A rental firm that hires out farm kit by the day wants a folding, battery-powered crop-spraying quadcopter from us. 30 litres (30 kg) a fill, emptied in five minutes or less. Plan on 300 a year. Their customers aren't trained crews: they'll land it hard with a full tank, sometimes still drifting. Take 6 g at touchdown with 0.3 of that load sideways, and nothing should bend. They'll put every sort of spray and fertiliser through it and then hose it down, so the electrics need IP67. When the landing gear does get wrecked, the yard has to swap it without taking the arms off.

It must run on the firm's own packs: 14 cells, 51.8 V, 28 Ah, 117 x 139 x 347 mm, 8.6 kg. I want 0.14 hours in the air from one, at 8 kW on average, and peak lift of at least 1.4 times the weight with a full tank. Changing a pack can't need tools or leave loose bits in the grass, and nor can folding. Folded, with the spray gear still on, it has to go between van wheel arches 1.25 m apart. Aim for 29.6 kg with the pack in and the tank dry, because two people will be lifting it.

Build cost should stay under 6,000 euros without the pack. We're a machining and sheet-metal shop with a plastics moulder nearby. We can't lay up carbon, and we can't pay for injection moulds for pieces over 250 mm.

**Design reasoning**

## What flying and landing ask of it

My mass estimate is 3.7 kg of rotors, 8.6 of arms, 0.6 of arm locks, 3.0 of tank, 2.3 of skids and 7.4 for the centre: 25.6 kg. With pack and liquid it takes off at 64.2 kg.

- **Hover:** 64.2 x 9.81 / 4 = 157 N a rotor. For the structure I take a peak of 255 N.
- **Touchdown at 6 g:** 64.2 x 9.81 x 6 / 4 = 945 N a leg, and 283 N sideways when drifting.
- **Open arm:** 255 N x 0.545 m = 139 N m at the hinge.

## Choices that fix the layout

| Question | Taken | Also weighed | Why it loses |
|---|---|---|---|
| Rotor size | 900 mm | 700 mm | Ideal hover power, T^1.5/√(2ρA), rises from 1.58 to 2.03 kW a rotor |
| Arm lock | Screwed sleeve on a cone | Side hinge with a clasp | 139 N m over a 47 mm arm puts 3 kN on the hook, and its wear becomes play |
| Pack | In a bay in the tank, from the rear | On the upper deck | It takes the electronics' place and lifts the empty craft's centre of mass by about 55 mm |
| Tank | Rotationally moulded | Injected halves | 696 mm wide, over the tooling limit |
| Frame plates | 7075 sheet | Carbon laminate | Lighter, but we can't make it, and buying it in works against the cost aim |

The rotors stand 875 mm from the centre and 1,237 mm apart, which leaves 337 mm between discs. The tank hangs under the frame with the pack sunk into it, so both heavy loads sit near the middle. A nozzle boom hangs under each motor and folds with its arm.

## An arm that folds without a loose joint

Root and knuckle share a 6 mm pin inside the arm's own diameter. A 118 mm sleeve screws outward and wedges on a 1 in 30 cone across the joint, so the pin carries no flight bending. At the joint the sleeve is 47 mm outside and 42 inside: 139,000 / 3,690 mm³ = 38 MPa. The weakest place is the root where it leaves the outer clamp, 37 by 33 mm: 255 x 683 / 1,826 = 95 MPa, against 500 for 7075. The thread starts there, and its notch has still to be worked out for fatigue. The bought carbon tube, 45 by 41 mm, sees 46 MPa.

The thread's lead is 8 mm, or 3.8 degrees, so it locks itself. An O-ring drags in the last turns against vibration. Folded, the same sleeve screws into a groove in the knuckle and holds the arm, so nothing comes off.

Two clamps 74 mm apart hold each root. The outer one is lifted with 255 x 689 / 74 + 255 = 2.6 kN, or 1.3 kN on each of its two M4 screws. Dowels take the arm's moment into both plates.

## Rotors driven direct

Loaded hover takes an estimated 7.1 N m at 2,970 rpm. The 106 by 20 mm stator gives 7.5 N m at 21 kPa of air-gap shear, and 11 N m for short peaks. That needs no reducer. Two 6902 bearings carry the shaft; 255 N of thrust is small beside their static rating of about 2 kN. The controller is rated at 120 A against a peak of 105.

The blades fold on shoulder screws, and a disc spring holds them where they are put.

## Legs for bad landings

Each skid is one bent tube, 25 by 4 mm. Drifting, the load at mid-sole bends it at the socket with 945 x 0.09 + 283 x 0.44 = 210 N m, which is 174 MPa of the 240 that 6061-T6 bears. At the sole's inner end the lever grows to 0.105 m and the stress to 186, with no help counted from the other leg. The upper bend is worse off, and sets the wall: with the load at the sole's inner end it takes 945 x 0.188 + 283 x 0.29 = 260 N m, and 260,000 / 1,206 mm³ = 216 MPa. A 2.5 mm wall would save about 0.8 kg on the pair, but reach 287 at that bend and 247 at the socket.

Drifting, the load at mid-sole also twists the leg by about 147 N m, held only by its M4 cross bolt if the other leg gives no help: 147 / 0.025 = 5.9 kN a side, where a 10.9 screw yields at about 5. The bolt must grow, or the socket grip the tube.

An 8 mm gusset ties each leg to both clamps above it. I estimate 192 N m in a straight landing and 273 drifting. Across its screw holes that is 328 and 465 MPa of 500, with no help counted from the plate.

## Tank and liquid

A moulding this large may come out 1% off size. The middle screw of each rail therefore locates the tank, and the other four have slots with 1.25 mm of travel each way; the farthest insert, 98 mm out, can stray by 1. At 6 g the ten rail screws share the load of tank, liquid and the pack that rests in it: 41.6 x 9.81 x 6 = 2,450 N.

The bought pump gives 8 L/min. Sixteen size 015 tips pass that at about 2.2 bar, and valves, meter and hoses take an estimated 1.5 more; the pump is rated at 4. Past the pump the liquid touches only plastic, rubber seals and 316 stainless.

## Pieces, materials, processes

| Family | Material | Process | What it asks of the shape |
|---|---|---|---|
| Plates, gussets, latch | 7075 | Laser, drilled | Flat outlines, rounded corners |
| Root clamps, leg sockets, hub yoke and block | 7075 | Milled | Corners a cutter can reach |
| Root, knuckle, sleeve | 7075 | Turned; root and knuckle also milled | Round bodies, relief after threads |
| Controller housing | 6061 | Milled | Open below |
| Skids | 6061 tube | Bent as T4, then aged to T6 | One radius, 50 mm |
| Booms | 316 tube | Sawn, drilled, welded | Stock sizes |
| Tank | HDPE | Rotational moulding | Even 3.5 mm wall, blind insert pockets |
| Canopy | ASA | Thermoformed, routed | 3 degree draft |
| Power box, hoops, caps, lenses | PA6-GF30, PP, PC | Injection moulded | Draft, all under 250 mm |

Battery, pump, flow meter, motor windings, controllers, blades, arm tubes, nozzles and connectors are bought.

## Power and hoses through the hinge

A heavy-copper board in a sealed box feeds four arms. Hover takes about 198 A and the peak 425, through a plug rated at 250 A continuous and 500 peak. Two power leads, a signal lead and an 8 mm hose pass each hinge through a 21.5 mm way. Inside the tube they form a coil with 80 mm of slack, of which folding takes an estimated 56. Rubber bungs at both ends keep the pull off the plugs. Every hose joint lies outside the frame.

## Building and servicing it

The lower plate comes first, with clamps, gussets, power box and board. Then come the tank, skids and arms, the upper plate, electronics and canopy, and last booms, propellers, battery and the tail plate with its latch.

For a skid, the canopy comes off (four screws), then eight hexagon screws. They are loosened by turns, since the arms, which stay on, leave some of them only 4 mm to rise. For a pack, the user unplugs it, pulls a plunger and turns a bar through 90 degrees. Everything stays attached.

## Check against the brief

| Target | Verdict |
|---|---|
| 30 L, 30 kg | The filler backs up at an estimated 30 L; to be tested |
| Empty in 5 min | Met at the pump's rating: 30 / 8 = 3.75 min |
| 6 g, drifting | Missed at the legs' cross bolts, which must change; the rest is to be tested. With the load at the sole's inner end, the skid reaches 186 of 240 MPa at its socket and 216 at its upper bend; the gusset reaches 465 of 500. Touchdown on one skid is still to be worked out |
| Sprays and fertilisers | To be tested on seals and plastics |
| IP67 electrics | Missed until five bought parts are rated; the rest is to be tested. The motor's screws pass the controller housing's roof outside its O-ring, and four more pass its cover. Bare heads would leave those holes open to water, so each of the eight an arm sits on a bonded seal. The canopy only sheds spray, so the radio under it is a sealed one without a fan, its cooling to be tested. Flight controller, power module, bus hub, satellite receiver and battery plug have no such rating yet, and need one. Under the shaft only the bearings' own seals keep water out of the housing; whether they hold when immersed is to be tested |
| Skid swap, arms on | Met: its eight screws hold no arm |
| The firm's pack | Size met: 117 by 139 mm goes through hoops 118.6 by 141. Question to the firm: can it give 425 A? |
| 0.14 h at 8 kW average | To be tested. About 10.3 kW full and 4.0 empty average 7.2; at the 8 asked for, 0.14 h takes 1.12 of 1.45 kWh. Carrying a full tank throughout takes 1.44 and leaves almost no reserve, so the flight controller lands it by the charge left |
| Lift 1.4 times weight | 4 x 245 / 630 = 1.56, with peak lift estimated; to be tested |
| Pack change and folding by hand | Pack: met, no loose pieces. Folding: nothing comes off, but a 1 in 30 cone grips by itself, so whether a hand always frees the sleeve is to be tested |
| 1.25 m folded | Estimated 1.09 m with booms; to be tested |
| 29.6 kg dry with pack | Missed: estimated 34.2 kg. Question to the buyer: may the two lift it with the pack out, at 25.6 kg? |
| 6,000 euros | Not costed; to be priced before release. Sheet plates, the rotationally moulded tank, the formed canopy and small moulds serve it |
| 300 a year, tooling limits | Tooling met: no layup, and the largest injected piece, the power box, is about 200 mm of 250. For 300 a year the machining hours must be added up |

One danger can't stay. No switch proves that a sleeve is home, so a renter could take off with one loose. That need is missed: each sleeve needs a switch, and the motors mustn't start until all four are closed. Where a sealed switch can stand has to be worked out, and how it tells a loose sleeve from a worn one: a quarter turn back is 2 mm, and wear may move the seat by 1.5.

Another can only be fenced in. With four rotors, losing one brings the craft down, so the flight controller must keep it inside a mapped area clear of people, with a margin still to be worked out from its speed and height.

Two weak spots stay open. Up to 0.04 mm of play between the two cones is about 0.5 mm at the motor, unless root and knuckle are turned as a pair. Motor torque in loaded hover has only 6% in hand: if the windings overheat on test, the stator must be longer.

## No take-off yet: loose sleeves, leg bolts and unrated electronics

The model that follows has no sleeve switches yet, and they hold up its release, as do the legs' cross bolts and the electronics without an IP67 rating. The weight waits for the buyer's answer.

design.py (build123d, millimetres) builds the pieces and their assembly, and ends with product, the parts list, where each made piece names the folder of its shop programs. Its other words: bodies: what moves as one, the first standing still; joins: how the copies of a body hold; joints: a tree, each at 0 in the pose drawn; stops: copies that meet at the end of a range; cables: drawn only; order: each copy with the way it comes from, and how far; show: about six seconds of the product at work; carries: the load of its use; yearly: how many are made in a year; spec: the ratings, loads, sizes and flows of such a product; drives: what moves each axis; tools: tool points with their payload; balances: it walks, flies, swims or balances. Part 1 of 5:

FILE: design.py
"""Folding crop-spraying quadcopter, 30 litres. The nose points to -y; the arms lie on the diagonals."""

import functools
import math

from build123d import *


UP = (Align.CENTER, Align.CENTER, Align.MIN)
DOWN = (Align.CENTER, Align.CENTER, Align.MAX)
CUT = Mode.SUBTRACT
SIDES = (1, -1)
CORNERS = ((1, 1), (-1, 1), (-1, -1), (1, -1))
PITCH = {3: 0.5, 4: 0.7, 5: 0.8, 6: 1}  # metric coarse
CLEAR = {3: 3.4, 4: 4.5, 5: 5.5, 6: 6.6}  # clearance holes
PRESS = 0.02  # by which a pin, bearing or pilot is tight in its seat
G18, G14 = (9.73, 0.907), (13.16, 1.337)  # pipe threads G1/8 and G1/4: diameter, pitch

# Layout
ARM_Z = 516  # arm axes above the floor
MOTOR_R = 875  # centre to each rotor
ARM_ANGLES = (45, 135, 225, 315)  # rear right, rear left, front left, front right
PROP_ANGLES = (138.5, 221.5, 318, 39.5)
ROTOR_HANDS = (1, -1, 1, -1)  # 1: anticlockwise from above
BLADE_SWING = 2.5

# Canopy: a four-pointed skirt under a roof of five facets
CANOPY_WALL = 2
CANOPY_Z = 496  # lower rim
CANOPY_DRAFT = 3
CANOPY_WAIST = 167
CANOPY_TIP = (203, 164)  # one end of the flat that an arm leaves through
NOSE_HALF = 56  # flats for camera and battery socket
CROWN = (70, -84, 610)  # front corner of the crown
ROOF_SLOPES = {"front": 26, "side": 22, "top": 5, "rear": 19}
CROWN_REAR_Y = 60
CANOPY_EDGE = 4
VENT = ((89, -80), (176, -139), (109, -62), (171, 110))  # chevron vent in each side facet, in plan
VENT_TIP = 1.1
MESH, MESH_T, MESH_R = ((84, -84), (168, -140), (174, -131), (116, -60), (166, 78), (156, 84)), 0.5, 2
DIMPLE_Y, DIMPLE_D, DIMPLE_DEEP = -44, 46, 3
SCOOP_HALF, SCOOP_Y, SCOOP_SLOPE, SCOOP_R = 64, -8, 8.5, 20  # shallow panel that sinks toward the crown's rear
ARM_GAP, NOTCH_FLARE = 0.8, 4  # canopy to lock sleeve; the notches widen toward the rim
TAIL_NOTCH = (46, 22)  # for the battery plug

# Canopy brackets
BRACKET_Y, BRACKET_W, BRACKET_T, BRACKET_R = 48, 22, 3, 4
BRACKET_FOOT, BRACKET_HIGH, BRACKET_SCREW = 26, 26, 19
BRACKET_HOLES = ((-19, -5.5), (-19, 5.5))

# Camera
CAMERA_W, CAMERA_H, CAMERA_R, CAMERA_Z = 100, 44, 12, 520
CAMERA_Y, CAMERA_DEEP, CAMERA_WALL = -174, 36, 2.5
LENS_D, LAMP_D, LAMP_X = 20, 14, 32
STATUS, STATUS_Y = (40, 3), 15.5  # light bar over the lens
CAMERA_FEET = ((-30, 28), (30, 28))  # across, and back from the face

LOWER_Z, LOWER_T = 486, 3
FLOOR_Z = LOWER_Z + LOWER_T
CLAMP_H = ARM_Z - FLOOR_Z
UPPER_Z, UPPER_T = ARM_Z + CLAMP_H, 2.5
TOP_Z = UPPER_Z + UPPER_T
LOWER_OUTLINE = ((NOSE_HALF, -155), (156, -200), (200, -156), (155, 0), (200, 156), (156, 200), (NOSE_HALF, 155))
UPPER_OUTLINE = ((40, -118), (116, -164), (164, -116), (122, -40), (122, 40), (164, 116), (116, 164), (40, 122))
LOWER_WINDOWS, WINDOW_R = ((0, 0, 80, 84), (0, -102, 104, 56), (0, 96, 68, 44), (112, 0, 44, 88), (-112, 0, 44, 88)), 12  # they lighten it over battery and tank: middle, size
GROMMET_HOLE, GROMMET_BORE, GROMMET_D = 20, 15, 26
DECK_LEADS_AT, HOSE_AT = (70, 120), (72, 16)  # grommets: beside each arm in the upper plate, the arms' hoses in the lower

# Leg gussets: each ties a leg's socket to both clamps of the arm over it.
GUSSET_T, GUSSET_R, GUSSET_HALF, GUSSET_WINDOW = 8, (103, 251), 32, (142, 34, 28)
GUSSET_Z = LOWER_Z - GUSSET_T

# Root clamps
CLAMP_R, CLAMP_T, CLAMP_W, CLAMP_BOLT, CLAMP_GAP = (112, 186), 12, 60, 24.5, 0.5
CLAMP_TAP, CLAMP_SINK, SINK_D = 12.2, 5, 7.5
DOWEL_D, DOWEL_L, ROOT_DOWEL_L, DOWEL_DEEP, DOWEL_PLAY = 4, 10, 14, 6, 0.03  # a dowel in each half takes the arm's moment into its plate
DECK_BOLT, DECK_TAP = 15, 8.7  # the upper plate has its own screws, and comes off with the arms still clamped

# Arm hinge, inside the arm's diameter
HINGE_R, HINGE_TILT, FOLD = 330, 7, 125
HINGE_D, HINGE_BORE, HINGE_SOLID = 42, 33, 21
TAPER = 1 / 30  # root and knuckle lie on one cone, on which the sleeve wedges without play
ROOT_D, ROOT_R = 37, 102
PIN_Y, PIN_D, PIN_L, PIN_PLAY = 13.5, 6, 24, 0.07  # ISO 8734 pin; unlocked, it bears the arm and 100 N at its tip
EAR, EAR_R, EAR_GAP, TONGUE, TONGUE_GAP, CHEEK, SLOT_R = 6.2, 6, 0.4, 14, 0.1, 15, 1.6
FINGER, STOP_Y = 16, 18  # length of the slot; a step of this height in it stops the fold
CATCH_X, CATCH_R = -6, (21.6, 26.6)  # groove in the folded knuckle, which the sleeve's band is screwed into
WAY_Y, WAY_D, WAY_ROUND, WAY_CHAMFER = -5.75, 21.5, 2, 1.5  # for leads and hose
# Service loop, from the motor's axis: the hose is heat-set as a coil spring, and the leads are laced to it. It is held between two bungs; folding takes 56 of its 80 of slack.
COIL_R, COIL_X, COIL_STEPS, COIL_STEP = 15, (-415, -115), 18, 55
SLEEVE_D, SLEEVE_L, SLEEVE_THREAD = 47, 118, 18  # its wall bears 140 N m of bending at 40 MPa
BAND_D, BAND_L = 52, 29  # knurled band at its mouth: a pull of 100 N at the folded arm's motor puts 4.5 kN and 400 MPa on it, of the 500 that it bears
LOCK_D, LOCK_CORE, LOCK_PITCH, LOCK_STARTS = 40, 37.4, 4, 2  # stub trapezoidal thread 40 x 8 (P4): eight turns, and at 3.8 degrees it locks itself
LOCK_PLAY, LOCK_GROOVE, LOCK_END = 0.3, 1.7, 1.5  # off the root's diameters; a groove's floor; where a groove runs out in the relief
LOCK_LEAD = LOCK_PITCH * LOCK_STARTS
SLEEVE_COVER, SLEEVE_TRAVEL, TAKE_UP = 44, 64, 1.5  # it seats this far short of the collar, for wear
THREAD_R, RELIEF_W = (CLAMP_R[1] + CLAMP_T / 2, 276), 8
DRAG_CORD, DRAG_X, DRAG_W = 2, -42, 2.65  # greased O-ring on the cone: it bites in the last two turns, by 10%, and keeps the sleeve from shaking loose
BRAKE_TURNS = 5  # a nylon-tipped set screw under the sleeve rides on a crest of the thread, and brakes it while the arm is folded
BRAKE_D = 3  # thread, major diameter
BRAKE_L = 4  # length with the tip
BRAKE_PITCH = 0.5  # thread pitch, coarse
BRAKE_KEY = 1.5  # hexagon socket, across flats
BRAKE_SOCKET = 1.2  # socket depth
BRAKE_TIP = 1.5  # tip diameter
BRAKE_OUT = 0.75  # how far the tip stands out
BRAKE_IN = 0.8  # how deep the tip sits in the screw
COLLAR_L, SPIGOT_L, SPIGOT_GAP = 2.5, 50, 0.1
TUBE_D, TUBE_BORE, TUBE_END = 45, 41, 38  # carbon tube; it ends this far past the motor's axis
TUBE_R = HINGE_R + SLEEVE_COVER + TAKE_UP + COLLAR_L
KEY_X = 73  # set screw that clocks the tube

# Motor mount: x along the arm from the motor's axis, z from the arm's axis
MOUNT_X, MOUNT_D, MOUNT_BORE = (-51, 57), 52, 45.1
MOUNT_CORE, MOUNT_RIB, MOUNT_LEAD = 43.5, 2, 0.8  # the extruded hole is bored from both ends; the rib that stays stops tube and lamp
SADDLE_HALF, FIN_HALF, FIN_Z, FIN_NOTCH = 24, 12, -34, (30, 48)
WINDOW_X, WINDOW_SIZE = (-22, 23), (5.2, 26)
SLIT_W, SLIT_END = 3, -16
PINCH_X, PINCH_Z, PINCH_BORE, PINCH_SINK = (-44, -30), -28.5, SINK_D, 4
STUD_X, LAMP_X0 = (-6, 8), TUBE_END + MOUNT_RIB
LAMP_STUD_X = LAMP_X0 + 3
SADDLE_SCREWS, SADDLE_TAP = ((-40, 20), (-40, -20), (40, 20), (40, -20)), 8.8
LEAD_X, LEAD_D, HOSE_HOLE = 28, 20, 17
BOX_X, BOX_HALF, BOX_CORNER, BOX_WALL, BOX_ROOF = (-93, 51), 35, 6, 3.8, 3
COVER_Z, COVER_T, BOX_TOP = MOUNT_D / 2, 2.5, 48
BOX_Z = COVER_Z + COVER_T
BOX_SCREWS = tuple((x, s * 30) for x in (-87, -40, 45) for s in SIDES)
BOSS_R, BOX_TAP, BOX_CHAMFER, RECESS_D = 5.7, 9, 1.5, 28.1
HEAD_SEAL = (7.2, 4.1, 1)  # bonded seal under each screw head inside the housing, whose hole would let water in
CORD_D, CORD_GROOVE = 1.5, (2, 1.15)  # sealing cord in the housing's rim, inside its screws: squeezed 23% when the metal meets

# Motor: 106 x 20 outrunner
BELL_D, BELL_Z, BELL_TOP, BELL_ROOF, BELL_BORE = 120, 55, 91, 3, 114
SLOTS, SLOT_START, SLOT_Z, SLOT_H, SLOT_CUTTER, SLOT_DEEP = 12, 15, 82, 3, 16, 4.5
SEAM_W, SEAM_DEEP = 0.8, 0.4  # round the bell, through its slots
RING_D, RING_BORE, RING_Z, MAGNETS = 116, 107, (59, 81), 42
STATOR_D, STATOR_Z, TEETH, YOKE_D, WEB_T = 106, (60, 80), 36, (66, 76), 3
BASE_D, TOWER_D, LIP_D, LIP_T = 74, 36, 25, 1.5
DRAIN_D, DRAIN_DEEP, DRAIN_H = 10, 3, 2  # drains under the base's rim, as many as the bell has slots
BEARING, SEAT_PLAY = (15, 28, 7), 0.02  # 6902-2RS C3, in an H7 seat
BEARING_Z = (47, 73)
BASE_PCD, STATOR_PCD = 60, 47
BASE_RING = 34  # bore of the O-ring that seals the base to the housing's roof round the lower bearing; cord and groove as in the housing's rim
PHASE_R, PHASE_SLOT, PHASE_PLUG, PHASE_PITCH, PHASE_NOSE = 27, (28, 11), (25.4, 8.4), 7.5, 8  # the motor plugs into its controller as it is set down
FLANGE_D, FLANGE_T, SHOULDER_D, PILOT_D, PILOT_L, PILOT_PLAY = 39, 5, 19, 12, 8.5, 0.05
HUB_PCD = 31  # four M4
CLOCK_D, CLOCK_HOLE, CLOCK_L, BLOCK_SEAT = 3, 3.1, 14, 3.5  # dowel between two of them, which clocks bell, yoke and block

# Propeller hub and blades
PIVOT_R, HUB_HALF, HUB_T = 42, 13, 3
BLOCK, BLOCK_R, BLOCK_WINDOW, WINDOW_Z = (48, 34, 21.7), 3, (34, 8), 9
BLADE_Z = 110  # middle of the root, above the arm's axis
EYE_R, EYE_T, SHANK = 13, 9, 26
EYE_BUSH = (10, 8, 8)  # outside, bore, length; a blade's 3 kN at full speed bear on the nylon with 37 MPa
THRUST_D, THRUST_T = 22, 0.5
DISC, DISC_FREE, DISC_FITTED = (16, 8.2, 0.4), 0.9, 0.7  # disc spring: its 115 N hold a folded blade with 0.3 N m
PIVOT_D, PIVOT_L, PIVOT_M = 8, 16, 6  # ISO 7379 shoulder screw
HUB_TOP = BELL_TOP + 2 * HUB_T + BLOCK[2]
BLADE_ROWS = ((106, 18, 3, 66, 19, 7), (408, 9, 4, 25, 12, 3))  # span, leading edge, its height, chord, pitch, thickness

# Arm lamp
LAMP_WALL, LAMP_SPIGOT, LAMP_TAB, LAMP_ROUND = 2, 10, (12, 3), 2
LAMP_PROFILE = ((24, 0), (24, 3), (23.3, 3), (22.8, 13), (18, 18), (12, 19), (10.5, 23))
LAMP_INSIDE = ((20.1, 12.9), (17, 16.1), (10.5, 17.2), (9.1, 21))  # one wall under the dome
PUCK_D, PUCK_T = 44.6, 7

# Spray boom: all that the liquid wets is 316 or plastic; the aluminium socket stays dry
BOOM_X, BOOM_Z = 8, -202  # drop tube from the motor's axis; crossbar from the arm's axis
BOOM_D, BOOM_WALL, BOOM_HALF, BOOM_LEG = 16, 1, 125, 52  # drop tube; the nozzles out from it and below the crossbar
CROSSBAR_D, CROSSBAR_WALL, CROSSBAR_L = 15, 1, 214
KNEE, KNEE_D, KNEE_SPIGOT = (10, 24), 16, 18  # a nozzle body's slanted neck, across and down
KNEE_COLLAR, KNEE_SCREW, KNEE_BOSS, KNEE_HOLE = (19, 11), 6, 12.5, 3.1  # a set screw in its collar enters a hole in the bar; with that out, it comes off for cleaning
KNEE_RING, KNEE_GROOVE, KNEE_SEAL = (10, 1.5), (10.6, 2), 14  # O-ring on its spigot, squeezed 20%
BAR_MOUTH, BAR_RELIEF, BAR_LEAD = 13.9, (13.4, 8.5), 15  # the ring, 13.6 across, enters on a cone of this angle, and passes the screw's hole in a relief
SOCKET_FLANGE, SOCKET_D, SOCKET_L, SOCKET_BORE, SOCKET_LIP, SOCKET_SCREWS = (40, 8), 21, 63, 16.2, (13.5, 1.5), 15
SOCKET_PILOT, SOCKET_WAY, SOCKET_LEAD = 2, 6, 0.4
SPUD_L, SPUD_SPIGOT, SPUD_PLAY = 11, 1, 0.2  # the drop tube's welded end: it takes a G1/8 push-in fitting, which traps the socket's lip
BLEED_Z, BLEED_BOSS, BLEED_HOLE, COPE_Z, BOOM_PORT = -120, (7.5, 2.5), 5, 2, 7
BLEED_WASHER = (7, 3.2, 0.5)  # nylon, it seals the bleed screw
NOZZLE_Y, NOZZLE_ARM, NOZZLE_CAP = -65, 24, 16  # fork below the bar, length of a branch and of its cap
NOZZLE_TILT, FAN_OFFSET = 45, 8  # each 80 degree fan lies across the flight, from 5 to 85 degrees off plumb, and is turned a little to pass its neighbour

# Tank: the filler backs up at 30 L, where the liquid covers its way into the body; 3 L of air stay under the deck
TANK_WALL = 3.5
TANK_HALF, TAIL_Y = (196, 222), 172  # half its width, its front; its back
DECK_Z = 455
DECK_REAR_Y, TAIL_Z = 135, 420  # the deck falls away behind
FUNNEL_Z, SUMP_Z, SUMP_HALF = 252, 106, 64
TANK_CORNER, TANK_EDGE = 28, 7
DECK_SEAM, DECK_SEAM_R, DECK_SEAM_DEEP = 185, 5, 0.8  # moulded line along each side of the deck
KEEL_HALF, KEEL_Z, KEEL_EDGE = 57, 166, 10
SHOULDER_X, SHOULDER_HALF, SHOULDER_Z = (243, 348), 53, (378, 480)
SHOULDER_ROOT_Z, SHOULDER_EDGE, SHOULDER_BLEND = (290, 416), 9, 12
NECK_X, NECK_D, NECK_H, NECK_OPENING = 296, 82, 15, 67
NECK_PITCH, NECK_CREST, RIDGE_TIP, FLANK_ANGLE = 6, 87, 2, 30  # moulded thread; it overlaps the caps' by 1.9, and fits 1% large or small
RIDGE_FLANK = math.tan(math.radians(FLANK_ANGLE / 2))
NECK_START, NECK_TURN = 3, 30  # where it begins: height, and angle from the mould's parting
BAY_FRONT, BAY_Z = -183, 330  # battery bay, open to the rear
BAY, GROOVE, GUTTER = (92, 2, 346), (63, 1, BAY_Z), (35, 2, 275)  # half width, draft and floor: the bay; the groove that guides the battery and the baffle under it
NOTCH_X, NOTCH_Y, NOTCH_Z = 136, -166, 394  # room for the front legs
INSERT_BARBS, INSERT_MELT, INSERT_L = 7, 0.5, 9.5
INSERT_D = INSERT_BARBS - INSERT_MELT  # the pocket
INSERT_HEAD = (11, 0.8)  # it lies flush, and spans the slot in what is screwed to it, so that the screw can't jack the insert out
TANK_HOLE, TANK_STRAY = 6.6, 1.25  # what is screwed to the tank has wide holes, slotted by this much each way: the moulding may be 1% large or small
WASHER = (15, 5.3, 2)  # DIN 7349, over those holes
POCKET_L, POCKET_END = 13, 3  # the pockets are blind, so the wall stays shut behind them
BREATHER_AT, BREATHER_HOLE = (175, 60), 8
CAP_D, CAP_H, CAP_WALL, CAP_RIBS = 104, 20, 3, 28
CAP_SKIRT, CAP_SKIRT_D, CAP_BORE, CAP_CREST, CAP_RELIEF = 16, 93, 88.2, 83.2, 4.15  # inner skirt, threaded on the lathe
CAP_START, RING_HOLE = 5.5, 68  # height of the thread's groove on the +x side; the outlet cap is a ring nut
STRAINER_RIM = (71, 2)  # it lies on the neck's lip, inside the gasket
GASKET, OUTLET_GASKET = (CAP_BORE + 0.4, STRAINER_RIM[0] + 1), (CAP_CREST - 0.6, NECK_OPENING)  # the filler's is tight in the thread's relief
GASKET_T, GASKET_FREE = 2.7, 4  # closed-cell EPDM sponge, as squeezed and as cut
OUTLET_T, FLOAT_X, FLOAT_HOLE = 3, -23.5, 10  # plate under the ring nut, which stays still with hose and lead
OUTLET_HOLES = ((0, 13.3), (FLOAT_X, FLOAT_HOLE + 0.2))  # for the G1/4 cock and the level switch

# Tank hangers from 3 mm angle; flat rails on the bay's walls hold the tank in shear
ANGLE_T, HANGER = 3, (40, 25, 320)
CLINCH_HOLE = 6.4  # M5 self-clinching nut
RAIL, RAIL_Z = (50, 220), 424
RAIL_BOLT_Y, RAIL_BOLT_Z, RAIL_SCREW_Z, RAIL_SCREW_Y = 85, 464, 436, (-98, -49, 0, 49, 98)
SHIM, SHIM_T = 20, 1  # slotted shims between rail and hanger: 0 to 2 thick, as the bay's width comes out

# Tail plate, seen from behind, from the latch's pivot. Its horns guide the battery in.
TAIL_T, LATCH_Z = 5, 308
TAIL_OUTLINE = ((32, -96), (32, -56), (77, -46), (77, 42), (68, 42), (60, 34), (60, 18))
TAIL_SCREWS, TAIL_WINDOW = tuple((s * 68, y) for s in SIDES for y in (2, -38)), (47, -18, 22, 46)

# Battery and its latch: a bar that is turned up behind it, and an index plunger that holds the bar
BAR_T, BAR_PLAY, BAR_W, BAR_L, BAR_HUB, BAR_BUSH = 5, 0.1, 28, 56, 19, 7
BAR_SWING, BAR_STOP, PLUNGER_R = 90, (11, 45), 26  # the stop pin's radius and angle
PLUNGER_D, PLUNGER_PITCH, PLUNGER_THREAD, PLUNGER_PIN, PLUNGER_TRAVEL = 10, 1, 17, 5, 5
PLUNGER_GAP = 0.6  # from its thread's end to the tail plate
BATTERY = (117, 347, 139)
BATTERY_Y = TAIL_Y + TAIL_T + BAR_PLAY - BATTERY[1]
PAD_D, PAD_T, PAD_STUD, PAD_Z = 40, 20, 8, 360  # buffer at the bay's end: squeezed by 7, give or take the tank's 3.5, it presses the pack on the bar with 50 N
HOOP_Y, HOOP_W, HOOP_CHEEK, HOOP_DROP, HOOP_WALL, HOOP_DRAFT = 60, 28, 5, 24, 2.5, 0.75  # two hoops under the frame straddle the pack, and keep it upright
HOOP_PLAY, HOOP_LIFT, HOOP_LEAD = 0.8, 2, 2  # beside and over the pack; the lead-in
HOOP_SCREW, HOOP_GRIP, HOOP_BOSS, HOOP_SINK = 46.5, 4, 13.5, 8.5
HOOP_CORNER, HOOP_ROOT, HOOP_RECESS = 2, 1.25, 0.75  # radii in its pockets, upright and at the floors; room round the sponge
HOLD_PAD, HOLD_PAD_R, HOLD_SQUEEZE = (76, 20, 8), 2, 2.5  # sponge in each hoop, faced with slip tape: the two press the pack down with 105 N
PLUG_Z, PLUG_SCREWS = 503, ((-26, 140), (26, 140))

# Pump on the funnel's right slope; flow meter on its rear slope
PUMP_Z, PUMP_Y, PUMP_AXIS = 183, -26, 50  # height on the slope, its front end, its axis off the slope
PUMP_FEET = ((40, -37), (80, -37), (80, 37), (116, 37))  # all on the flat of the slope
METER_X, METER_Z, METER_FEET = 62, 186, 22
CLIP_X, CLIP_Z, CLIP_REACH, CLIP_AXIS, CLIP_BORE = (128, -128), 290, 11, 6, 8  # clips for the tank's leads

SKID_D, SKID_WALL, SKID_BEND = 25, 4, 50
LEG_TOP, LEG_HEADING, LEG_DROP, LEG_L = (159.5, 189, 463), 75, 45, 213
SKID = ((236, 336, 84), (254, 259, SKID_D / 2), (254, 139, SKID_D / 2), (240, 48, 74))  # heel, sole from and to, arch
LEG_SOCKET, LEG_SOCKET_R, LEG_DEEP, LEG_BOLT, LEG_PAD = 33, 11, 34, 18, (47, 12)
LEG_BORE, LEG_LEAD, LEG_TAP = SKID_D + 0.2, 0.8, 10.2
LEG_SCREWS = tuple((x, s * 8) for x in (-7, -39) for s in SIDES)

# Manifold on the tail plate: every hose joint lies outside the frame and below it
MANIFOLD, MANIFOLD_R, MANIFOLD_Y, MANIFOLD_TAP = (64, 40, 22), 2, -76, 12.2
PORT_Y, PORT_Z, PORT_BORE, INLET_BORE, PORT_CORE, PORT_DEEP, PORT_THREAD = 10, 12, 6, 8, 8.8, 10, 7.5
MANIFOLD_SCREWS = ((-17, 0), (17, 0))

# Distribution board
BOARD, BOARD_CORNER, BOARD_T, BOARD_HIGH = 124, 28, 3.2, 25
BOARD_Z = FLOOR_Z + BOARD_HIGH
BOARD_TOP = BOARD_Z + BOARD_T
BOARD_SCREWS = ((55, 0), (-55, 0), (20, -55), (-20, -55), (27, 56), (-27, 56))
BULLET_R, BULLET_PITCH, BULLET_AXIS, BULLET_HOLE = 50, 12.4, 5.5, 5.2  # one plug a pole, so that each passes the hinge on its lead
BULLET_D, BULLET_NOSE, BULLET_MOUTH, BULLET_L = 11, (8.6, 9), 16, 22
XT30_AT, XT30_PITCH = ((38, 0), (-38, 0)), 5
INLET_AT, INLET_HOLE = (12, 42), 7.6

# Power box: a tub on six legs round the board and all its plugs. The upper plate shuts it on a gasket
TUB_HALF, TUB_REACH, TUB_EAR = 77, 99, 19  # to its sides, to the ears that face the arms, and half an ear's width
TUB_Z, TUB_WALL, TUB_RIM, TUB_CORNER, TUB_DRAFT = BOARD_Z - 4, 2, 5, 2.5, 1
TUB_ROOT, TUB_UPRIGHT = 1, 1.6  # radii of its inside corners: half a wall, and at the top of the upright ones, which the draft narrows
TUB_LEG, TUB_LEG_BORE, TUB_LEG_CORE = 9, (4, 7), 15  # blind holes for M3 heat-set inserts in both ends; the lower ones core the legs out
TUB_TOP, TUB_GASKET = UPPER_Z - GASKET_T, 9  # the gasket is wider than the rim, and lies across the gates
GATE_T, GATE_LIPS, GATE_LAP, GATE_Z = 8, (2.5, 2), 2.5, BOARD_Z - 0.5  # the leads leave through rubber gates, wedged in slots; an arm's gate stands 0.5 behind its plugs, and keeps them in
ARM_GATE, FEED_GATE = 30, 46  # widths
GATE_HOLD, GATE_LEAN = 2, 3  # how far the lips hold a gate at the rim; the windows' sides lean, since the mould shuts on itself there

# The lines, and their holes in gates, bungs and glands: (across, up, diameter). Each rubber is slit to its holes, and its seat shuts the slits
LEAD, FEED, THIN, CAN, HOSE_D, LAMP_LEAD = 6.5, 9, 2.5, 3, 8, 2
GRIP, SNUG = 0.92, 0.4  # a hole over its line; by how much a rubber is larger than its seat
LEAD_Z = BOARD_TOP + BULLET_AXIS - ARM_Z
ARM_GATE_HOLES = tuple((-s * BULLET_PITCH / 2, ARM_Z + LEAD_Z, LEAD) for s in SIDES)
FEED_GATE_HOLES = (*((s * 7, BOARD_TOP + FEED / 2, FEED) for s in SIDES), *((s * x, 534, THIN) for s in SIDES for x in (11, 16)))
ROOT_BUNG, ROOT_BUNG_HOLES = (8, 3), (*((-s * BULLET_PITCH / 2, LEAD_Z, LEAD) for s in SIDES), (9, -8.5, CAN), (0, -11, HOSE_D))  # length and flange, which takes the fold's pull into the root
TUBE_BUNG, TUBE_BUNG_X, TUBE_BUNG_HOLES = 8, -58, (*((s * 8.5, 0, LEAD) for s in SIDES), (10, -9, CAN), (0, 13, HOSE_D))
GLAND_Z, GLAND_FLANGE, GLAND_HOLES = 17.5, (24, 1.5), (*((-2.5, s * 4.1, LEAD) for s in SIDES), (5, 3, CAN), (3.5, -3, LAMP_LEAD))  # lines the way through tube, clamp and cover

# The tank's leads plug into sealed sockets under the frame's tail; these and the pump's fuse are reached from the empty battery bay
PUMP_SOCKET_AT, SENSOR_SOCKET_AT, FUSE_AT = (76, 151), (69, 129), (48, 126)
M12, M8 = (12, 16, 19, 28), (8, 12, 14, 24)  # circular connectors: coupling thread, panel thread, spanner, length of the plug
FUSE_HOLDER, SOCKET_NOSE, PANEL_THREAD, PANEL_NUT = (14, 17, 30), 10, 12, 3  # the holder's panel thread, spanner and length

# Modules on the upper plate: middle, size
MODULES = {
    "Flight controller": ((0, 0), (50, 72, 16)),
    "Power module": ((-96, 0), (34, 52, 14)),
    "Bus hub": ((96, 0), (38, 60, 14)),
    "Radio": ((0, 94), (62, 42, 20)),
    "Satellite receiver": ((0, -66), (52, 52, 16)),
}
DAMPER, DAMPER_R = (*MODULES["Flight controller"][1][:2], 5), 4
POST_HIGH, POST_D, POST_TOP, POST_WALL, POST_FEET = 38, 22, 46, 2, (19, -17)  # lifts the compass away from the motors' currents, up under the crown
ANTENNA_AT, ANTENNA = (163, 80), (10, 72)  # two dipoles stand at opposite edges of the frame, behind the plastic skirt


def sin(degrees):
    return math.sin(math.radians(degrees))


def cos(degrees):
    return math.cos(math.radians(degrees))


def polar(radius, degrees):
    return radius * cos(degrees), radius * sin(degrees)


def circle_of(diameter, count, start=0):
    return [polar(diameter / 2, start + k * 360 / count) for k in range(count)]


def mirrored(points):
    """A closed outline from its right half."""
    return [*points, *((-x, y) for x, y in reversed(points) if x)]


def turned(points, axis=Axis.Z):
    """The solid of revolution of (radius, length) points."""
    with BuildPart(mode=Mode.PRIVATE) as part:
        with BuildSketch(Plane.XZ if axis == Axis.Z else Plane.XY) as section:
            Polygon(*(points if axis == Axis.Z else [(x, r) for r, x in points]), align=None)
        revolve(axis=axis)
    return part.part


def sunk(sketch, floor, draft):
    """A level sketch carried down to a height, narrowing by the draft."""
    return extrude(sketch, sketch.center().Z - floor, dir=(0, 0, -1), taper=draft, mode=Mode.PRIVATE)


def rounded(solid, end, radius):
    """A solid with the edges of its floor (0) or its top (-1) rounded."""
    with BuildPart(mode=Mode.PRIVATE) as part:
        add(solid)
        fillet(part.faces().sort_by(Axis.Z)[end].edges(), radius)
    return part.part


def drill_depth(size, depth):
    """How deep the tap drill's full diameter goes for a thread of that depth."""
    return depth + 2.5 * PITCH[size]


def drilled(diameter, depth):
    """A drilled hole from z = 0 down, with the drill's point."""
    r = diameter / 2
    return turned([(0, 0), (r, 0), (r, -depth), (0, -depth - 0.6 * r)])


def tapped(size, depth):
    """A blind tapped hole from z = 0 down."""
    r, core, end = size / 2, (size - PITCH[size]) / 2, drill_depth(size, depth)
    return turned([(0, 0), (r, 0), (r, -depth), (core, -depth), (core, -end), (0, -end - 0.6 * core)])


def cut_at(tool, *places):
    """Takes the tool out of the part in hand at each place."""
    with Locations(*places):
        add(tool, mode=CUT)


def thread(size, start, end, male=False, pitch=None):
    return {"male": male, "d": size, "pitch": pitch or PITCH[size], "from": list(start), "to": list(end)}


# Canopy, tank, skids and blades


def roof_planes():
    x, y, z = CROWN
    lean = {k: math.radians(v) for k, v in ROOF_SLOPES.items()}
    rear = (0, CROWN_REAR_Y, z - (CROWN_REAR_Y - y) * math.tan(lean["top"]))
    return {
        "front": Plane((0, y, z), (1, 0, 0), (0, -math.sin(lean["front"]), math.cos(lean["front"]))),
        "top": Plane((0, y, z), (1, 0, 0), (0, math.sin(lean["top"]), math.cos(lean["top"]))),
        "rear": Plane(rear, (1, 0, 0), (0, math.sin(lean["rear"]), math.cos(lean["rear"]))),
        "right": Plane((x, 0, z), (0, 1, 0), (math.sin(lean["side"]), 0, math.cos(lean["side"]))),
        "left": Plane((-x, 0, z), (0, 1, 0), (-math.sin(lean["side"]), 0, math.cos(lean["side"]))),
    }


def canopy_outline():
    a, b = CANOPY_TIP
    return mirrored([(NOSE_HALF, -CANOPY_WAIST), (b, -a), (a, -b), (CANOPY_WAIST, 0), (a, b), (b, a), (NOSE_HALF, CANOPY_WAIST)])


@functools.cache
def canopy_body(inset=0, below=0):
    """The canopy as a solid, inset from its outer skin, and carried on below its rim."""
    lean, high = math.tan(math.radians(CANOPY_DRAFT)), CROWN[2] + 5 - CANOPY_Z
    roof = roof_planes()
    with BuildPart() as body:
        for z in (-below, high):
            with BuildSketch(Plane.XY.offset(CANOPY_Z + z)):
                Polygon(*canopy_outline(), align=None)
                if inset + z * lean:
                    offset(amount=-inset - z * lean, kind=Kind.INTERSECTION)
        loft(ruled=True)
        for facet in roof.values():
            split(bisect_by=facet.offset(-inset), keep=Keep.BOTTOM)
        edges = [e for e in body.edges() if e.center().Z > CANOPY_Z - below + 1]
        fillet(edges, CANOPY_EDGE - inset)
    return body.part


def dimple(inset=0):
    """The ball that sinks the round dimple in the crown."""
    radius = (DIMPLE_D**2 / 4 + DIMPLE_DEEP**2) / (2 * DIMPLE_DEEP)
    top = roof_planes()["top"]
    centre = top.from_local_coords((0, (DIMPLE_Y - CROWN[1]) / cos(ROOF_SLOPES["top"]), radius - DIMPLE_DEEP))
    return Pos(centre) * Rot(90, 0, 0) * Sphere(radius + inset, mode=Mode.PRIVATE)


def scoop(inset=0):
    """The block that sinks the panel in the crown's rear."""
    z = CROWN[2] - (SCOOP_Y - CROWN[1]) * math.tan(math.radians(ROOF_SLOPES["top"]))
    with BuildPart(mode=Mode.PRIVATE) as block:
        with BuildSketch(Plane.XZ) as section:
            with Locations((0, -inset)):
                Rectangle(2 * (SCOOP_HALF + inset), 2 * SCOOP_R, align=(Align.CENTER, Align.MIN))
            fillet(section.vertices().group_by(Axis.Y)[0], SCOOP_R + inset)
        extrude(amount=CANOPY_WAIST, both=True)
    return Pos(0, SCOOP_Y, z) * Rot(-SCOOP_SLOPE, 0, 0) * block.part


def vent_outline():
    with BuildSketch(mode=Mode.PRIVATE) as vent:
        Polygon(*VENT, align=None)
        fillet(vent.vertices(), VENT_TIP)
    return vent.sketch


def bracket_places():
    """On the lower plate where the skirt's inner face would meet it, x outward."""
    a, b = CANOPY_TIP
    yaw = math.degrees(math.atan2(a - CANOPY_WAIST, b))
    out = (CANOPY_Z - FLOOR_Z) * math.tan(math.radians(CANOPY_DRAFT)) - CANOPY_WALL
    x = CANOPY_WAIST + BRACKET_Y * math.tan(math.radians(yaw))
    return [Rot(0, 0, turn) * Pos(x, s * BRACKET_Y, FLOOR_Z) * Rot(0, 0, -s * yaw) * Pos(out, 0, 0) for turn in (0, 180) for s in SIDES]


BRACKET_EYE = Rot(0, -CANOPY_DRAFT, 0) * Pos(0, 0, BRACKET_SCREW) * Rot(0, 90, 0)


def notch_outline(width, top, radius):
    """A notch in the skirt, across and up, open below the rim."""
    deep = top - CANOPY_Z + 20
    half = width / 2 - radius * math.tan(math.radians(NOTCH_FLARE)) + 0.2
    with BuildSketch(mode=Mode.PRIVATE) as notch:
        Polygon(*mirrored([(half + deep * math.tan(math.radians(NOTCH_FLARE)), top - deep), (half, top)]), align=None)
        fillet(notch.vertices().group_by(Axis.Y)[-1], radius)
    return notch.sketch


def canopy_notches():
    """Name, heading, distance of the skirt, and size."""
    arm = SLEEVE_D / 2 + ARM_GAP
    return [
        *(("arm notch", angle, sum(CANOPY_TIP) * cos(45), (2 * arm, ARM_Z + arm, arm - 0.5)) for angle in ARM_ANGLES),
        ("camera notch", 270, CANOPY_WAIST, (CAMERA_W + 1, CAMERA_Z + CAMERA_H / 2 + 0.5, CAMERA_R + 0.5)),
        ("plug notch", 90, CANOPY_WAIST, (TAIL_NOTCH[0], CANOPY_Z + TAIL_NOTCH[1], 8)),
    ]


def make_canopy():
    with BuildPart() as room:
        add(canopy_body(CANOPY_WALL, 1))
        add([dimple(CANOPY_WALL), scoop(CANOPY_WALL)], mode=CUT)
    with BuildPart() as canopy:
        add(canopy_body())
        add([dimple(), scoop()], mode=CUT)
        add(room.part, mode=CUT)
        for _, angle, reach, size in canopy_notches():
            extrude(Rot(0, 0, angle) * Plane.YZ.offset(reach).location * notch_outline(*size), 15, both=True, mode=CUT)
        with BuildSketch(Plane.XY.offset(UPPER_Z)):
            add(vent_outline())
            mirror(about=Plane.YZ)
        vents = extrude(amount=CROWN[2] - UPPER_Z, mode=Mode.PRIVATE)
        add(vents - canopy_body(CANOPY_WALL + 1, 1), mode=CUT)
        cut_at(Cylinder(CLEAR[3] / 2, 4 * CANOPY_WALL, mode=Mode.PRIVATE), *[at * BRACKET_EYE for at in bracket_places()])
    return canopy.part


def mesh_corners():
    """The cloth laid flat."""
    return [(y, (CROWN[0] - x) / cos(ROOF_SLOPES["side"])) for x, y in MESH]


def make_vent_mesh():
    """Breathing cloth bonded under a vent."""
    with BuildPart() as mesh:
        with BuildSketch() as flat:
            Polygon(*mesh_corners(), align=None)
            fillet(flat.vertices(), MESH_R)
        extrude(amount=-MESH_T)
    return mesh.part


def creases(part, outside):
    """The sharp outside edges of a solid, or its sharp inside edges."""
    faces, found = {}, []
    for face in part.faces():
        for edge in face.edges():
            faces.setdefault(edge, []).append(face)
    for edge, pair in faces.items():
        middle = edge @ 0.5
        a, b = pair[0].normal_at(middle), pair[-1].normal_at(middle)
        if a.dot(b) < 0.995 and (a.cross(b).dot(edge % 0.5) > 0) == outside:
            found.append(edge)
    return found


def tank_shoulders(inset):
    """The two lobes at the tank's sides; the right one rises to the filler neck."""
    (x0, x1), (z0, z1), (r0, r1), w = SHOULDER_X, SHOULDER_Z, SHOULDER_ROOT_Z, TANK_HALF[0]
    x, z = w - 0.2 * (x1 - w), r0 - 0.2 * (z0 - r0)
    with BuildPart() as lobes:
        with BuildSketch(Plane.XZ):
            Polygon((x, z), (x1, z0), (x1, z1), (x0, z1), (x0, r1), (-x1, r1), (-x1, z0), (-x, z), align=None)
            if inset:
                offset(amount=-inset, kind=Kind.INTERSECTION)
        extrude(amount=SHOULDER_HALF - inset, both=True)
        fillet(creases(lobes.solid(), False), SHOULDER_EDGE + inset)
        fillet(creases(lobes.solid(), True), SHOULDER_EDGE - inset)
        Box(2 * x, 4 * w, 6 * w, mode=CUT)
    return lobes.part


@functools.cache
def tank_body(inset=0):
    """The tank as a solid without its necks, inset from its outer skin."""
    w, l = TANK_HALF
    mitre = 0.42 * inset  # how far the funnel's two creases move
    lobes = tank_shoulders(inset)
    with BuildPart() as body:
        for z, y, a, b in ((SUMP_Z + inset, 0, SUMP_HALF - mitre, SUMP_HALF - mitre), (FUNNEL_Z + mitre, (TAIL_Y - l) / 2, w - inset, (TAIL_Y + l) / 2 - inset)):
            with BuildSketch(Plane.XY.offset(z)):
                with Locations((0, y)):
                    RectangleRounded(2 * a, 2 * b, TANK_CORNER - inset)
        loft(ruled=True)
        extrude(body.faces().sort_by(Axis.Z)[-1], DECK_Z - inset - FUNNEL_Z - mitre)
        with BuildSketch(Plane.XZ) as keel:
            with Locations((0, KEEL_Z + inset)):
                Rectangle(2 * (KEEL_HALF - inset), FUNNEL_Z + mitre - KEEL_Z - inset, align=(Align.CENTER, Align.MIN))
            fillet(keel.vertices().group_by(Axis.Y)[0], KEEL_EDGE - inset)
        extrude(amount=l - inset)
        for half, draft, floor in (BAY, GROOVE, GUTTER):
            with BuildSketch(Plane.XY.offset(floor - inset)):
                Polygon(*mirrored([(half + inset + y * math.tan(math.radians(draft)), y) for y in (BAY_FRONT - inset, l)]), align=None)
            extrude(amount=DECK_Z, mode=CUT)
        tail, notch = [(TAIL_Y, TAIL_Z), (TAIL_Y, DECK_Z), (DECK_REAR_Y, DECK_Z)], [(-l, NOTCH_Z), (NOTCH_Y, DECK_Z), (-l, DECK_Z)]
        for wedge, x, far in ((tail, -w, 2 * w), (notch, NOTCH_X - inset, w), (notch, inset - NOTCH_X, -w)):
            with BuildSketch(Plane.YZ.offset(x)):
                Polygon(*wedge, align=None)
                if inset:
                    offset(amount=inset, kind=Kind.INTERSECTION)
            extrude(amount=far, mode=CUT)
        fillet(creases(body.solid(), False), TANK_EDGE + inset)
        fillet(creases(body.solid(), True), TANK_EDGE - inset)
        add(lobes)
        fillet([e for e in creases(body.solid(), False) if abs(abs(e.center().X) - w + inset) < 0.1], SHOULDER_BLEND + inset)
        with Locations(*[(s * DECK_SEAM, 0, DECK_Z + DECK_SEAM_R - DECK_SEAM_DEEP) for s in SIDES]):
            Cylinder(DECK_SEAM_R + inset, 2 * l, rotation=(90, 0, 0), mode=CUT)
    return body.part


NECKS = (Pos(NECK_X, 0, SHOULDER_Z[1]), Pos(0, 0, SUMP_Z) * Rot(180, 0, 0))  # filler and outlet, z outward


def pump_place():
    """On the funnel's right slope: x along the pump toward the tail, z off the tank."""
    slope = Vector(TANK_HALF[0] - SUMP_HALF, 0, FUNNEL_Z - SUMP_Z)
    origin = Vector(SUMP_HALF, PUMP_Y, SUMP_Z) + slope * ((PUMP_Z - SUMP_Z) / slope.Z)
    return Plane(origin, (0, 1, 0), (slope.Z, 0, -slope.X)).location


def meter_place():
    """On the funnel's rear slope: x down the slope, y to the left, z off the tank."""
    slope = Vector(0, TAIL_Y - SUMP_HALF, FUNNEL_Z - SUMP_Z)
    origin = Vector(METER_X, SUMP_HALF, SUMP_Z) + slope * ((METER_Z - SUMP_Z) / slope.Z)
    return Plane(origin, -slope, (0, slope.Z, -slope.Y)).location


def on_tail(x, z):
    """On the tank's back: x to the left, y up, z off the tank."""
    return Pos(x, TAIL_Y, z) * Rot(0, 0, 180) * Rot(90, 0, 0)


def on_wall(side):
    """On a side wall of the bay: x along it, y up from the floor that the robot stands on, z into the bay."""
    half, draft, _ = BAY
    return Pos(side * half, 0, 0) * Rot(0, 0, -side * (90 + draft)) * Rot(90, 0, 0)


TAIL = on_tail(0, LATCH_Z)


def insert_places():
    """The tank's inserts, z outward."""
    return {
        "rail": [on_wall(s) * Pos(y, RAIL_SCREW_Z, 0) for s in SIDES for y in RAIL_SCREW_Y],
        "pump": [pump_place() * Pos(x, y, 0) for x, y in PUMP_FEET],
        "meter": [meter_place() * Pos(s * METER_FEET, 0, 0) for s in SIDES],
        "clip": [on_tail(x + CLIP_REACH, CLIP_Z) for x in CLIP_X],
        "tail": [TAIL * Pos(x, y, 0) for x, y in TAIL_SCREWS],
        "pad": [Pos(0, BAY_FRONT, PAD_Z) * Rot(-90, 0, 0)],
    }


def insert_room():
    with BuildPart(mode=Mode.PRIVATE) as room:
        Cylinder(INSERT_D / 2, POCKET_L, align=DOWN)
        fillet(room.edges().group_by(Axis.Z)[0], POCKET_END)
        Cylinder(INSERT_HEAD[0] / 2, INSERT_HEAD[1], align=DOWN)
    return room.part


def insert_boss():
    """The skin that forms over a pocket's pin."""
    r, w, blend = INSERT_D / 2 + TANK_WALL, TANK_WALL, 1.5
    with BuildPart(mode=Mode.PRIVATE) as boss:
        add(turned([(0, -1), (r + blend, -1), (r + blend, -w), (r, -w - blend), (r, -POCKET_L - w), (0, -POCKET_L - w)]))
        fillet(boss.edges().group_by(Axis.Z)[0], w + POCKET_END)
    return boss.part


def ridge(crest, root, start, turns, width=RIDGE_TIP, lead=NECK_PITCH):
    """A right-hand thread's ridge between two diameters, from a height on the +x side."""
    tip, foot = width / 2, width / 2 + RIDGE_FLANK * abs(crest - root) / 2
    with BuildPart(mode=Mode.PRIVATE) as part:
        with BuildLine() as path:
            Helix(lead, turns * lead, crest / 2, (0, 0, start))
        with BuildSketch(Plane.XZ):
            Polygon((crest / 2, start - tip), (crest / 2, start + tip), (root / 2, start + foot), (root / 2, start - foot), align=None)
        sweep(path=path.wire(), is_frenet=True)
    return part.part


def neck():
    with BuildPart(mode=Mode.PRIVATE) as part:
        Cylinder(NECK_D / 2, NECK_H, align=UP, rotation=(0, 0, 90))
        add(Rot(0, 0, -NECK_TURN) * ridge(NECK_CREST, NECK_D - 0.6, NECK_START, 1.65))
    return part.part


def neck_room():
    """The way through a neck, which leaves a lip for the gasket."""
    w, r, opening = TANK_WALL, NECK_D / 2 - TANK_WALL, NECK_OPENING / 2
    with BuildPart(mode=Mode.PRIVATE) as room:
        with BuildSketch(Plane.XZ) as section:
            Polygon((0, -w - 1), (r + w + 1.5, -w - 1), (r + w + 1.5, -w), (r, -w), (r, NECK_H - w), (opening, NECK_H - w), (opening, NECK_H), (0, NECK_H), align=None)
            fillet(section.vertices().sort_by_distance((r, -w))[0], w - 0.5)
            fillet(section.vertices().sort_by_distance((r, NECK_H - w))[0], 2)
        revolve(axis=Axis.Z)
    return room.part


def make_tank():
    with BuildPart() as tank:
        add(tank_body())
        for place in NECKS:
            add(place * neck())
        add(tank_body(TANK_WALL), mode=CUT)
        cut_at(neck_room(), *NECKS)
        with Locations(*sum(insert_places().values(), [])):
            add(insert_boss())
            add(insert_room(), mode=CUT)
        with Locations((*BREATHER_AT, DECK_Z)):
            Cylinder(BREATHER_HOLE / 2, 3 * TANK_WALL, mode=CUT)
    return tank.part


def leg_way():
    return Vector(cos(LEG_DROP) * cos(LEG_HEADING), cos(LEG_DROP) * sin(LEG_HEADING), -sin(LEG_DROP))


def skid_corners():
    """The right skid's centre line, from the front leg's top to the rear one's."""
    rear = [Vector(LEG_TOP), Vector(LEG_TOP) + leg_way() * LEG_L, *map(Vector, SKID)]
    return [Vector(p.X, -p.Y, p.Z) for p in rear] + rear[::-1]


def leg_places():
    """At the right skid's two ends: x outward along the leg in plan, z up."""
    x, y, z = LEG_TOP
    return [Pos(x, s * y, z) * Rot(0, 0, s * LEG_HEADING) for s in SIDES]


LEG_EYE = Pos(LEG_BOLT * cos(LEG_DROP), 0, -LEG_BOLT * sin(LEG_DROP)) * Rot(-90, 0, 0)  # the cross bolt

def make_skid():
    corners = skid_corners()
    with BuildPart() as skid:
        with BuildLine() as path:
            FilletPolyline(*corners, radius=SKID_BEND)
        with BuildSketch(Plane(corners[0], z_dir=corners[1] - corners[0])):
            Circle(SKID_D / 2)
            Circle(SKID_D / 2 - SKID_WALL, mode=CUT)
        sweep(path=path.wire())
        cut_at(Cylinder(CLEAR[4] / 2, 2 * SKID_D, mode=Mode.PRIVATE), *[at * LEG_EYE for at in leg_places()])
    return skid.part


def blade(hand):
    """One blade along +x from its pivot; hand 1 leads with its +y edge."""
    with BuildPart() as part:
        with BuildSketch(Plane.YZ.offset(SHANK)):
            Rectangle(2 * EYE_R, EYE_T)
        for span, lead, high, chord, pitch, thick in BLADE_ROWS:
            turn = math.radians(pitch)

            def spot(back, up):
                y, z = -back * chord, up * thick
                return hand * (lead + y * math.cos(turn) - z * math.sin(turn)), high + y * math.sin(turn) + z * math.cos(turn)

            with BuildSketch(Plane.YZ.offset(span)):
                with BuildLine():
                    Spline(spot(0.02, 0.2), spot(0.12, 0.62), spot(0.35, 0.82), spot(0.7, 0.55), spot(1, 0.08))
                    Line(spot(1, 0.08), spot(1, -0.08))
                    Spline(spot(1, -0.08), spot(0.7, -0.02), spot(0.35, -0.16), spot(0.02, -0.2))
                    ThreePointArc(spot(0.02, -0.2), spot(0.005, 0), spot(0.02, 0.2))
                make_face()
        loft(ruled=True)
        with BuildSketch():
            Circle(EYE_R)
            Rectangle(SHANK, 2 * EYE_R, align=(Align.MIN, Align.CENTER))
            Circle((EYE_BUSH[0] - PRESS) / 2, mode=CUT)
        extrude(amount=EYE_T / 2, both=True)
    return part.part


def make_blade_ccw():
    return blade(1)


def make_blade_cw():
    return blade(-1)


# Frame


def clamp_bolts(aside=CLAMP_BOLT):
    """Where the root clamps' screws stand, in plan."""
    return [tuple((Rot(0, 0, a) * Pos(r, s * aside, 0)).position)[:2] for a in ARM_ANGLES for r in CLAMP_R for s in SIDES]


def clamp_dowels():
    return [polar(r, a) for a in ARM_ANGLES for r in CLAMP_R]


def hanger_bolts():
    """Those clamp screws that also carry the tank's hangers."""
    return [(x, y) for x, y in clamp_bolts() if BAY[0] < abs(x) < BAY[0] + HANGER[0]]


def lower_grommets():
    return [(i * HOSE_AT[0], j * HOSE_AT[1]) for i, j in CORNERS]


def upper_grommets():
    """One to the left of each arm, and one more for the leads at the rear left."""
    x, y = DECK_LEADS_AT
    return [(x, y), (-y, x), (-x, -y), (y, -x), (-x, y)]


def sensor_sockets():
    """For the flow meter and the level switch."""
    return [(s * SENSOR_SOCKET_AT[0], SENSOR_SOCKET_AT[1]) for s in SIDES]


def hoop_screws():
    return [(i * HOOP_SCREW, j * HOOP_Y) for i, j in CORNERS]


def antenna_feet():
    return [(s * ANTENNA_AT[0], s * ANTENNA_AT[1]) for s in SIDES]


def post_feet():
    x, y = MODULES["Satellite receiver"][0]
    return [(x + s * POST_FEET[0], y + POST_FEET[1]) for s in SIDES]


def socket_places():
    return [Rot(0, 0, turn) * at for turn in (0, 180) for at in leg_places()]


def plan(places, spots):
    return [tuple((at * Pos(x, y, 0)).position)[:2] for at in places for x, y in spots]


def camera_feet():
    return [(x, CAMERA_Y + y) for x, y in CAMERA_FEET]


def make_lower_plate():
    with BuildPart() as plate:
        with BuildSketch() as outline:
            Polygon(*mirrored(LOWER_OUTLINE), align=None)
            fillet(outline.vertices(), 8)
            with Locations(*clamp_bolts(), *plan(socket_places(), LEG_SCREWS), *antenna_feet(), *PLUG_SCREWS):
                Circle(CLEAR[4] / 2, mode=CUT)
            with Locations(*BOARD_SCREWS, *plan(bracket_places(), BRACKET_HOLES), *camera_feet()):
                Circle(CLEAR[3] / 2, mode=CUT)
            with Locations(*lower_grommets()):
                Circle(GROMMET_HOLE / 2, mode=CUT)
            for spots, d in (([PUMP_SOCKET_AT], M12[1]), (sensor_sockets(), M8[1]), ([FUSE_AT], FUSE_HOLDER[0])):
                with Locations(*spots):
                    Circle(d / 2 + 0.15, mode=CUT)
            with Locations(*hoop_screws()):
                Circle(2, mode=CUT)  # M4
            with Locations(*clamp_dowels()):
                Circle((DOWEL_D + DOWEL_PLAY) / 2, mode=CUT)
            for x, y, *size in LOWER_WINDOWS:
                with Locations((x, y)):
                    RectangleRounded(*size, WINDOW_R, mode=CUT)
            with PolarLocations(GUSSET_WINDOW[0], 4, ARM_ANGLES[0]):
                RectangleRounded(*GUSSET_WINDOW[1:], WINDOW_R, mode=CUT)
        extrude(amount=LOWER_T)
    return plate.part


def make_upper_plate():
    with BuildPart() as plate:
        with BuildSketch() as outline:
            Polygon(*mirrored(UPPER_OUTLINE), align=None)
            fillet(outline.vertices(), 8)
            with Locations(*clamp_bolts(DECK_BOLT), *clamp_bolts()):  # its own screws, and a key's way to the clamps'
                Circle(CLEAR[4] / 2, mode=CUT)
            with Locations(*upper_grommets()):
                Circle(GROMMET_HOLE / 2, mode=CUT)
            with Locations(*post_feet()):
                Circle(CLEAR[3] / 2, mode=CUT)
            with Locations(*clamp_dowels()):
                Circle((DOWEL_D + DOWEL_PLAY) / 2, mode=CUT)
            with PolarLocations(sum(CLAMP_R) / 2, 4, 45):
                RectangleRounded(46, 34, 10, mode=CUT)
        extrude(amount=UPPER_T)
    return plate.part


def gusset_holes():
    return [(r, s * CLAMP_BOLT) for r in CLAMP_R for s in SIDES] + plan([Rot(0, 0, -ARM_ANGLES[0]) * leg_places()[0]], LEG_SCREWS)


def make_leg_gusset():
    """x along the rear right arm; turned over, it serves the other hand."""
    (r0, r1), half, (middle, *window) = GUSSET_R, GUSSET_HALF, GUSSET_WINDOW
    with BuildPart() as gusset:
        with BuildSketch() as outline:
            Polygon((r0, -half), (CLAMP_R[1] + CLAMP_T, -half), (r1, 0), (r1, half), (r0, half), align=None)
            fillet(outline.vertices(), 6)
            with Locations(*gusset_holes()):
                Circle(CLEAR[4] / 2, mode=CUT)
            with Locations((middle, 0)):
                RectangleRounded(*window, 10, mode=CUT)
        extrude(amount=GUSSET_T)
    return gusset.part


def make_receiver_post():
    with BuildPart() as post:
        with BuildSketch():
            with Locations((0, POST_FEET[1] + 3)):
                RectangleRounded(2 * POST_FEET[0] + 10, 16, 5)
        extrude(amount=9)
        r, top, w = POST_D / 2, POST_TOP / 2, POST_WALL
        add(turned([(0, 0), (r, 0), (r, POST_HIGH - w - top + r), (top, POST_HIGH - w), (top, POST_HIGH), (0, POST_HIGH)]))
        add(turned([(0, 0), (r - w, 0), (r - w, POST_HIGH - w - top + r + 1), (top - 2 * w + 1, POST_HIGH - w), (0, POST_HIGH - w)]), mode=CUT)
        with Locations(*[(s * POST_FEET[0], POST_FEET[1]) for s in SIDES]):
            Cylinder(2, 7.5, align=UP, mode=CUT)  # for an M3 heat-set insert
    return post.part


def clamp_outline():
    """One half of a root clamp: the arm's axis at the origin, the plate at y = CLAMP_H."""
    with BuildSketch(mode=Mode.PRIVATE) as half:
        with Locations((0, CLAMP_GAP)):
            Rectangle(CLAMP_W, CLAMP_H - CLAMP_GAP, align=(Align.CENTER, Align.MIN))
        Circle(ROOT_D / 2, mode=CUT)
        chamfer(half.vertices().group_by(Axis.Y)[0], 0.8)
    return half.sketch


CLAMP_FACE = Pos(0, CLAMP_H, CLAMP_T / 2) * Rot(-90, 0, 0)


def make_upper_clamp():
    with BuildPart() as clamp:
        extrude(clamp_outline(), CLAMP_T)
        with Locations(*[CLAMP_FACE * Pos(s * CLAMP_BOLT, 0, 0) for s in SIDES]):
            Cylinder(CLEAR[4] / 2, CLAMP_H, align=DOWN, mode=CUT)
            Cylinder(SINK_D / 2, CLAMP_SINK, align=DOWN, mode=CUT)
        cut_at(tapped(4, DECK_TAP), *[CLAMP_FACE * Pos(s * DECK_BOLT, 0, 0) for s in SIDES])
        cut_at(Cylinder((DOWEL_D - PRESS) / 2, CLAMP_H, align=DOWN, mode=Mode.PRIVATE), CLAMP_FACE)
    return clamp.part


def make_lower_clamp():
    with BuildPart() as clamp:
        extrude(clamp_outline(), CLAMP_T)
        for s in SIDES:
            hole = CLAMP_FACE * Pos(s * CLAMP_BOLT, 0, 0)
            cut_at(Cylinder((4 - PITCH[4]) / 2, CLAMP_H, align=DOWN, mode=Mode.PRIVATE), hole)
            cut_at(Cylinder(2, CLAMP_TAP, align=DOWN, mode=Mode.PRIVATE), hole, hole * Pos(0, 0, CLAMP_GAP - CLAMP_H) * Rot(180, 0, 0))
        cut_at(Cylinder((DOWEL_D - PRESS) / 2, CLAMP_H, align=DOWN, mode=Mode.PRIVATE), CLAMP_FACE)
    return clamp.part


def make_canopy_bracket():
    lean = math.tan(math.radians(CANOPY_DRAFT))
    t, inner = BRACKET_T, BRACKET_T / cos(CANOPY_DRAFT)
    top = (-BRACKET_HIGH * sin(CANOPY_DRAFT), BRACKET_HIGH * cos(CANOPY_DRAFT))
    with BuildPart() as bracket:
        with BuildSketch(Plane.XZ) as side:
            Polygon((-BRACKET_FOOT, 0), (0, 0), top, (top[0] - t * cos(CANOPY_DRAFT), top[1] - t * sin(CANOPY_DRAFT)), (-inner - t * lean, t), (-BRACKET_FOOT, t), align=None)
            fillet(side.vertices().sort_by_distance((0, 0))[0], BRACKET_R + t)
            fillet(side.vertices().sort_by_distance((-inner - t * lean, t))[0], BRACKET_R)
        extrude(amount=BRACKET_W / 2, both=True)
        cut_at(Cylinder(1.5, 3 * t, mode=Mode.PRIVATE), BRACKET_EYE, *[Pos(x, y, 0) for x, y in BRACKET_HOLES])  # M3
    return bracket.part


def hanger_place(side):
    """Its web lies on the rail, its flange under two gussets."""
    return on_wall(side) * Pos(0, GUSSET_Z, 2 * ANGLE_T + SHIM_T) * Plane((0, 0, 0), (0, 0, -1), (-1, 0, 0)).location


def hanger_holes(side):
    """Out from the heel and along the bar: in the flange, and in the web."""
    bolts = [(hanger_place(side).inverse() * Pos(x, y, 0)).position for x, y in hanger_bolts() if x * side > 0]
    return [(p.X, p.Z) for p in bolts], [(GUSSET_Z - RAIL_BOLT_Z, s * RAIL_BOLT_Y) for s in SIDES]


def hanger(side):
    """Along z, its flange along +x and its web along +y. It follows the bay's draft, so its holes are handed."""
    (w, h, length), (flange, web) = HANGER, hanger_holes(side)
    with BuildPart() as bar:
        with BuildSketch():
            Polygon((0, 0), (w, 0), (w, ANGLE_T), (ANGLE_T, ANGLE_T), (ANGLE_T, h), (0, h), align=None)
        extrude(amount=length / 2, both=True)
        with Locations(*[(out, 0, z) for out, z in flange]):
            Cylinder(CLEAR[4] / 2, 3 * ANGLE_T, rotation=(90, 0, 0), mode=CUT)
        with Locations(*[(0, out, z) for out, z in web]):
            Cylinder(CLINCH_HOLE / 2, 3 * ANGLE_T, rotation=(0, 90, 0), mode=CUT)
    return bar.part


def make_tank_hanger():
    return hanger(1)


def make_left_tank_hanger():
    return hanger(-1)


def make_tank_rail():
    high, length = RAIL
    with BuildPart() as rail:
        with BuildSketch():
            RectangleRounded(length, high, 6, align=(Align.CENTER, Align.MIN))
            with Locations((0, RAIL_SCREW_Z - RAIL_Z), *[(s * RAIL_BOLT_Y, RAIL_BOLT_Z - RAIL_Z) for s in SIDES]):
                Circle(CLEAR[5] / 2, mode=CUT)  # the middle screw locates the tank
            with Locations(*[(y, RAIL_SCREW_Z - RAIL_Z) for y in RAIL_SCREW_Y if y]):
                SlotCenterToCenter(2 * TANK_STRAY, TANK_HOLE, mode=CUT)
            with Locations((0, high)):
                RectangleRounded(2 * RAIL_BOLT_Y - 30, high, 10, mode=CUT)
        extrude(amount=ANGLE_T)
    return rail.part


def leg_socket_side():
    """The socket's side view: the leg's end at the origin."""
    half, top, (back, thick) = LEG_SOCKET / 2, GUSSET_Z - LEG_TOP[2], LEG_PAD
    along, across = Vector(cos(LEG_DROP), -sin(LEG_DROP)), Vector(sin(LEG_DROP), cos(LEG_DROP))
    at_height = lambda side, z: across * side + along * ((z - across.Y * side) / along.Y)
    with BuildSketch(mode=Mode.PRIVATE) as side:
        Polygon((-back, top), (-back, top - thick), at_height(-half, top - thick), along * LEG_DEEP - across * half, along * LEG_DEEP + across * half, at_height(half, top), align=None)
        fillet(side.vertices().sort_by_distance(at_height(-half, top - thick))[0], 8)
    return side.sketch


LEG_MOUTH = Plane((0, 0, 0), (0, 1, 0), (cos(LEG_DROP), 0, -sin(LEG_DROP)))
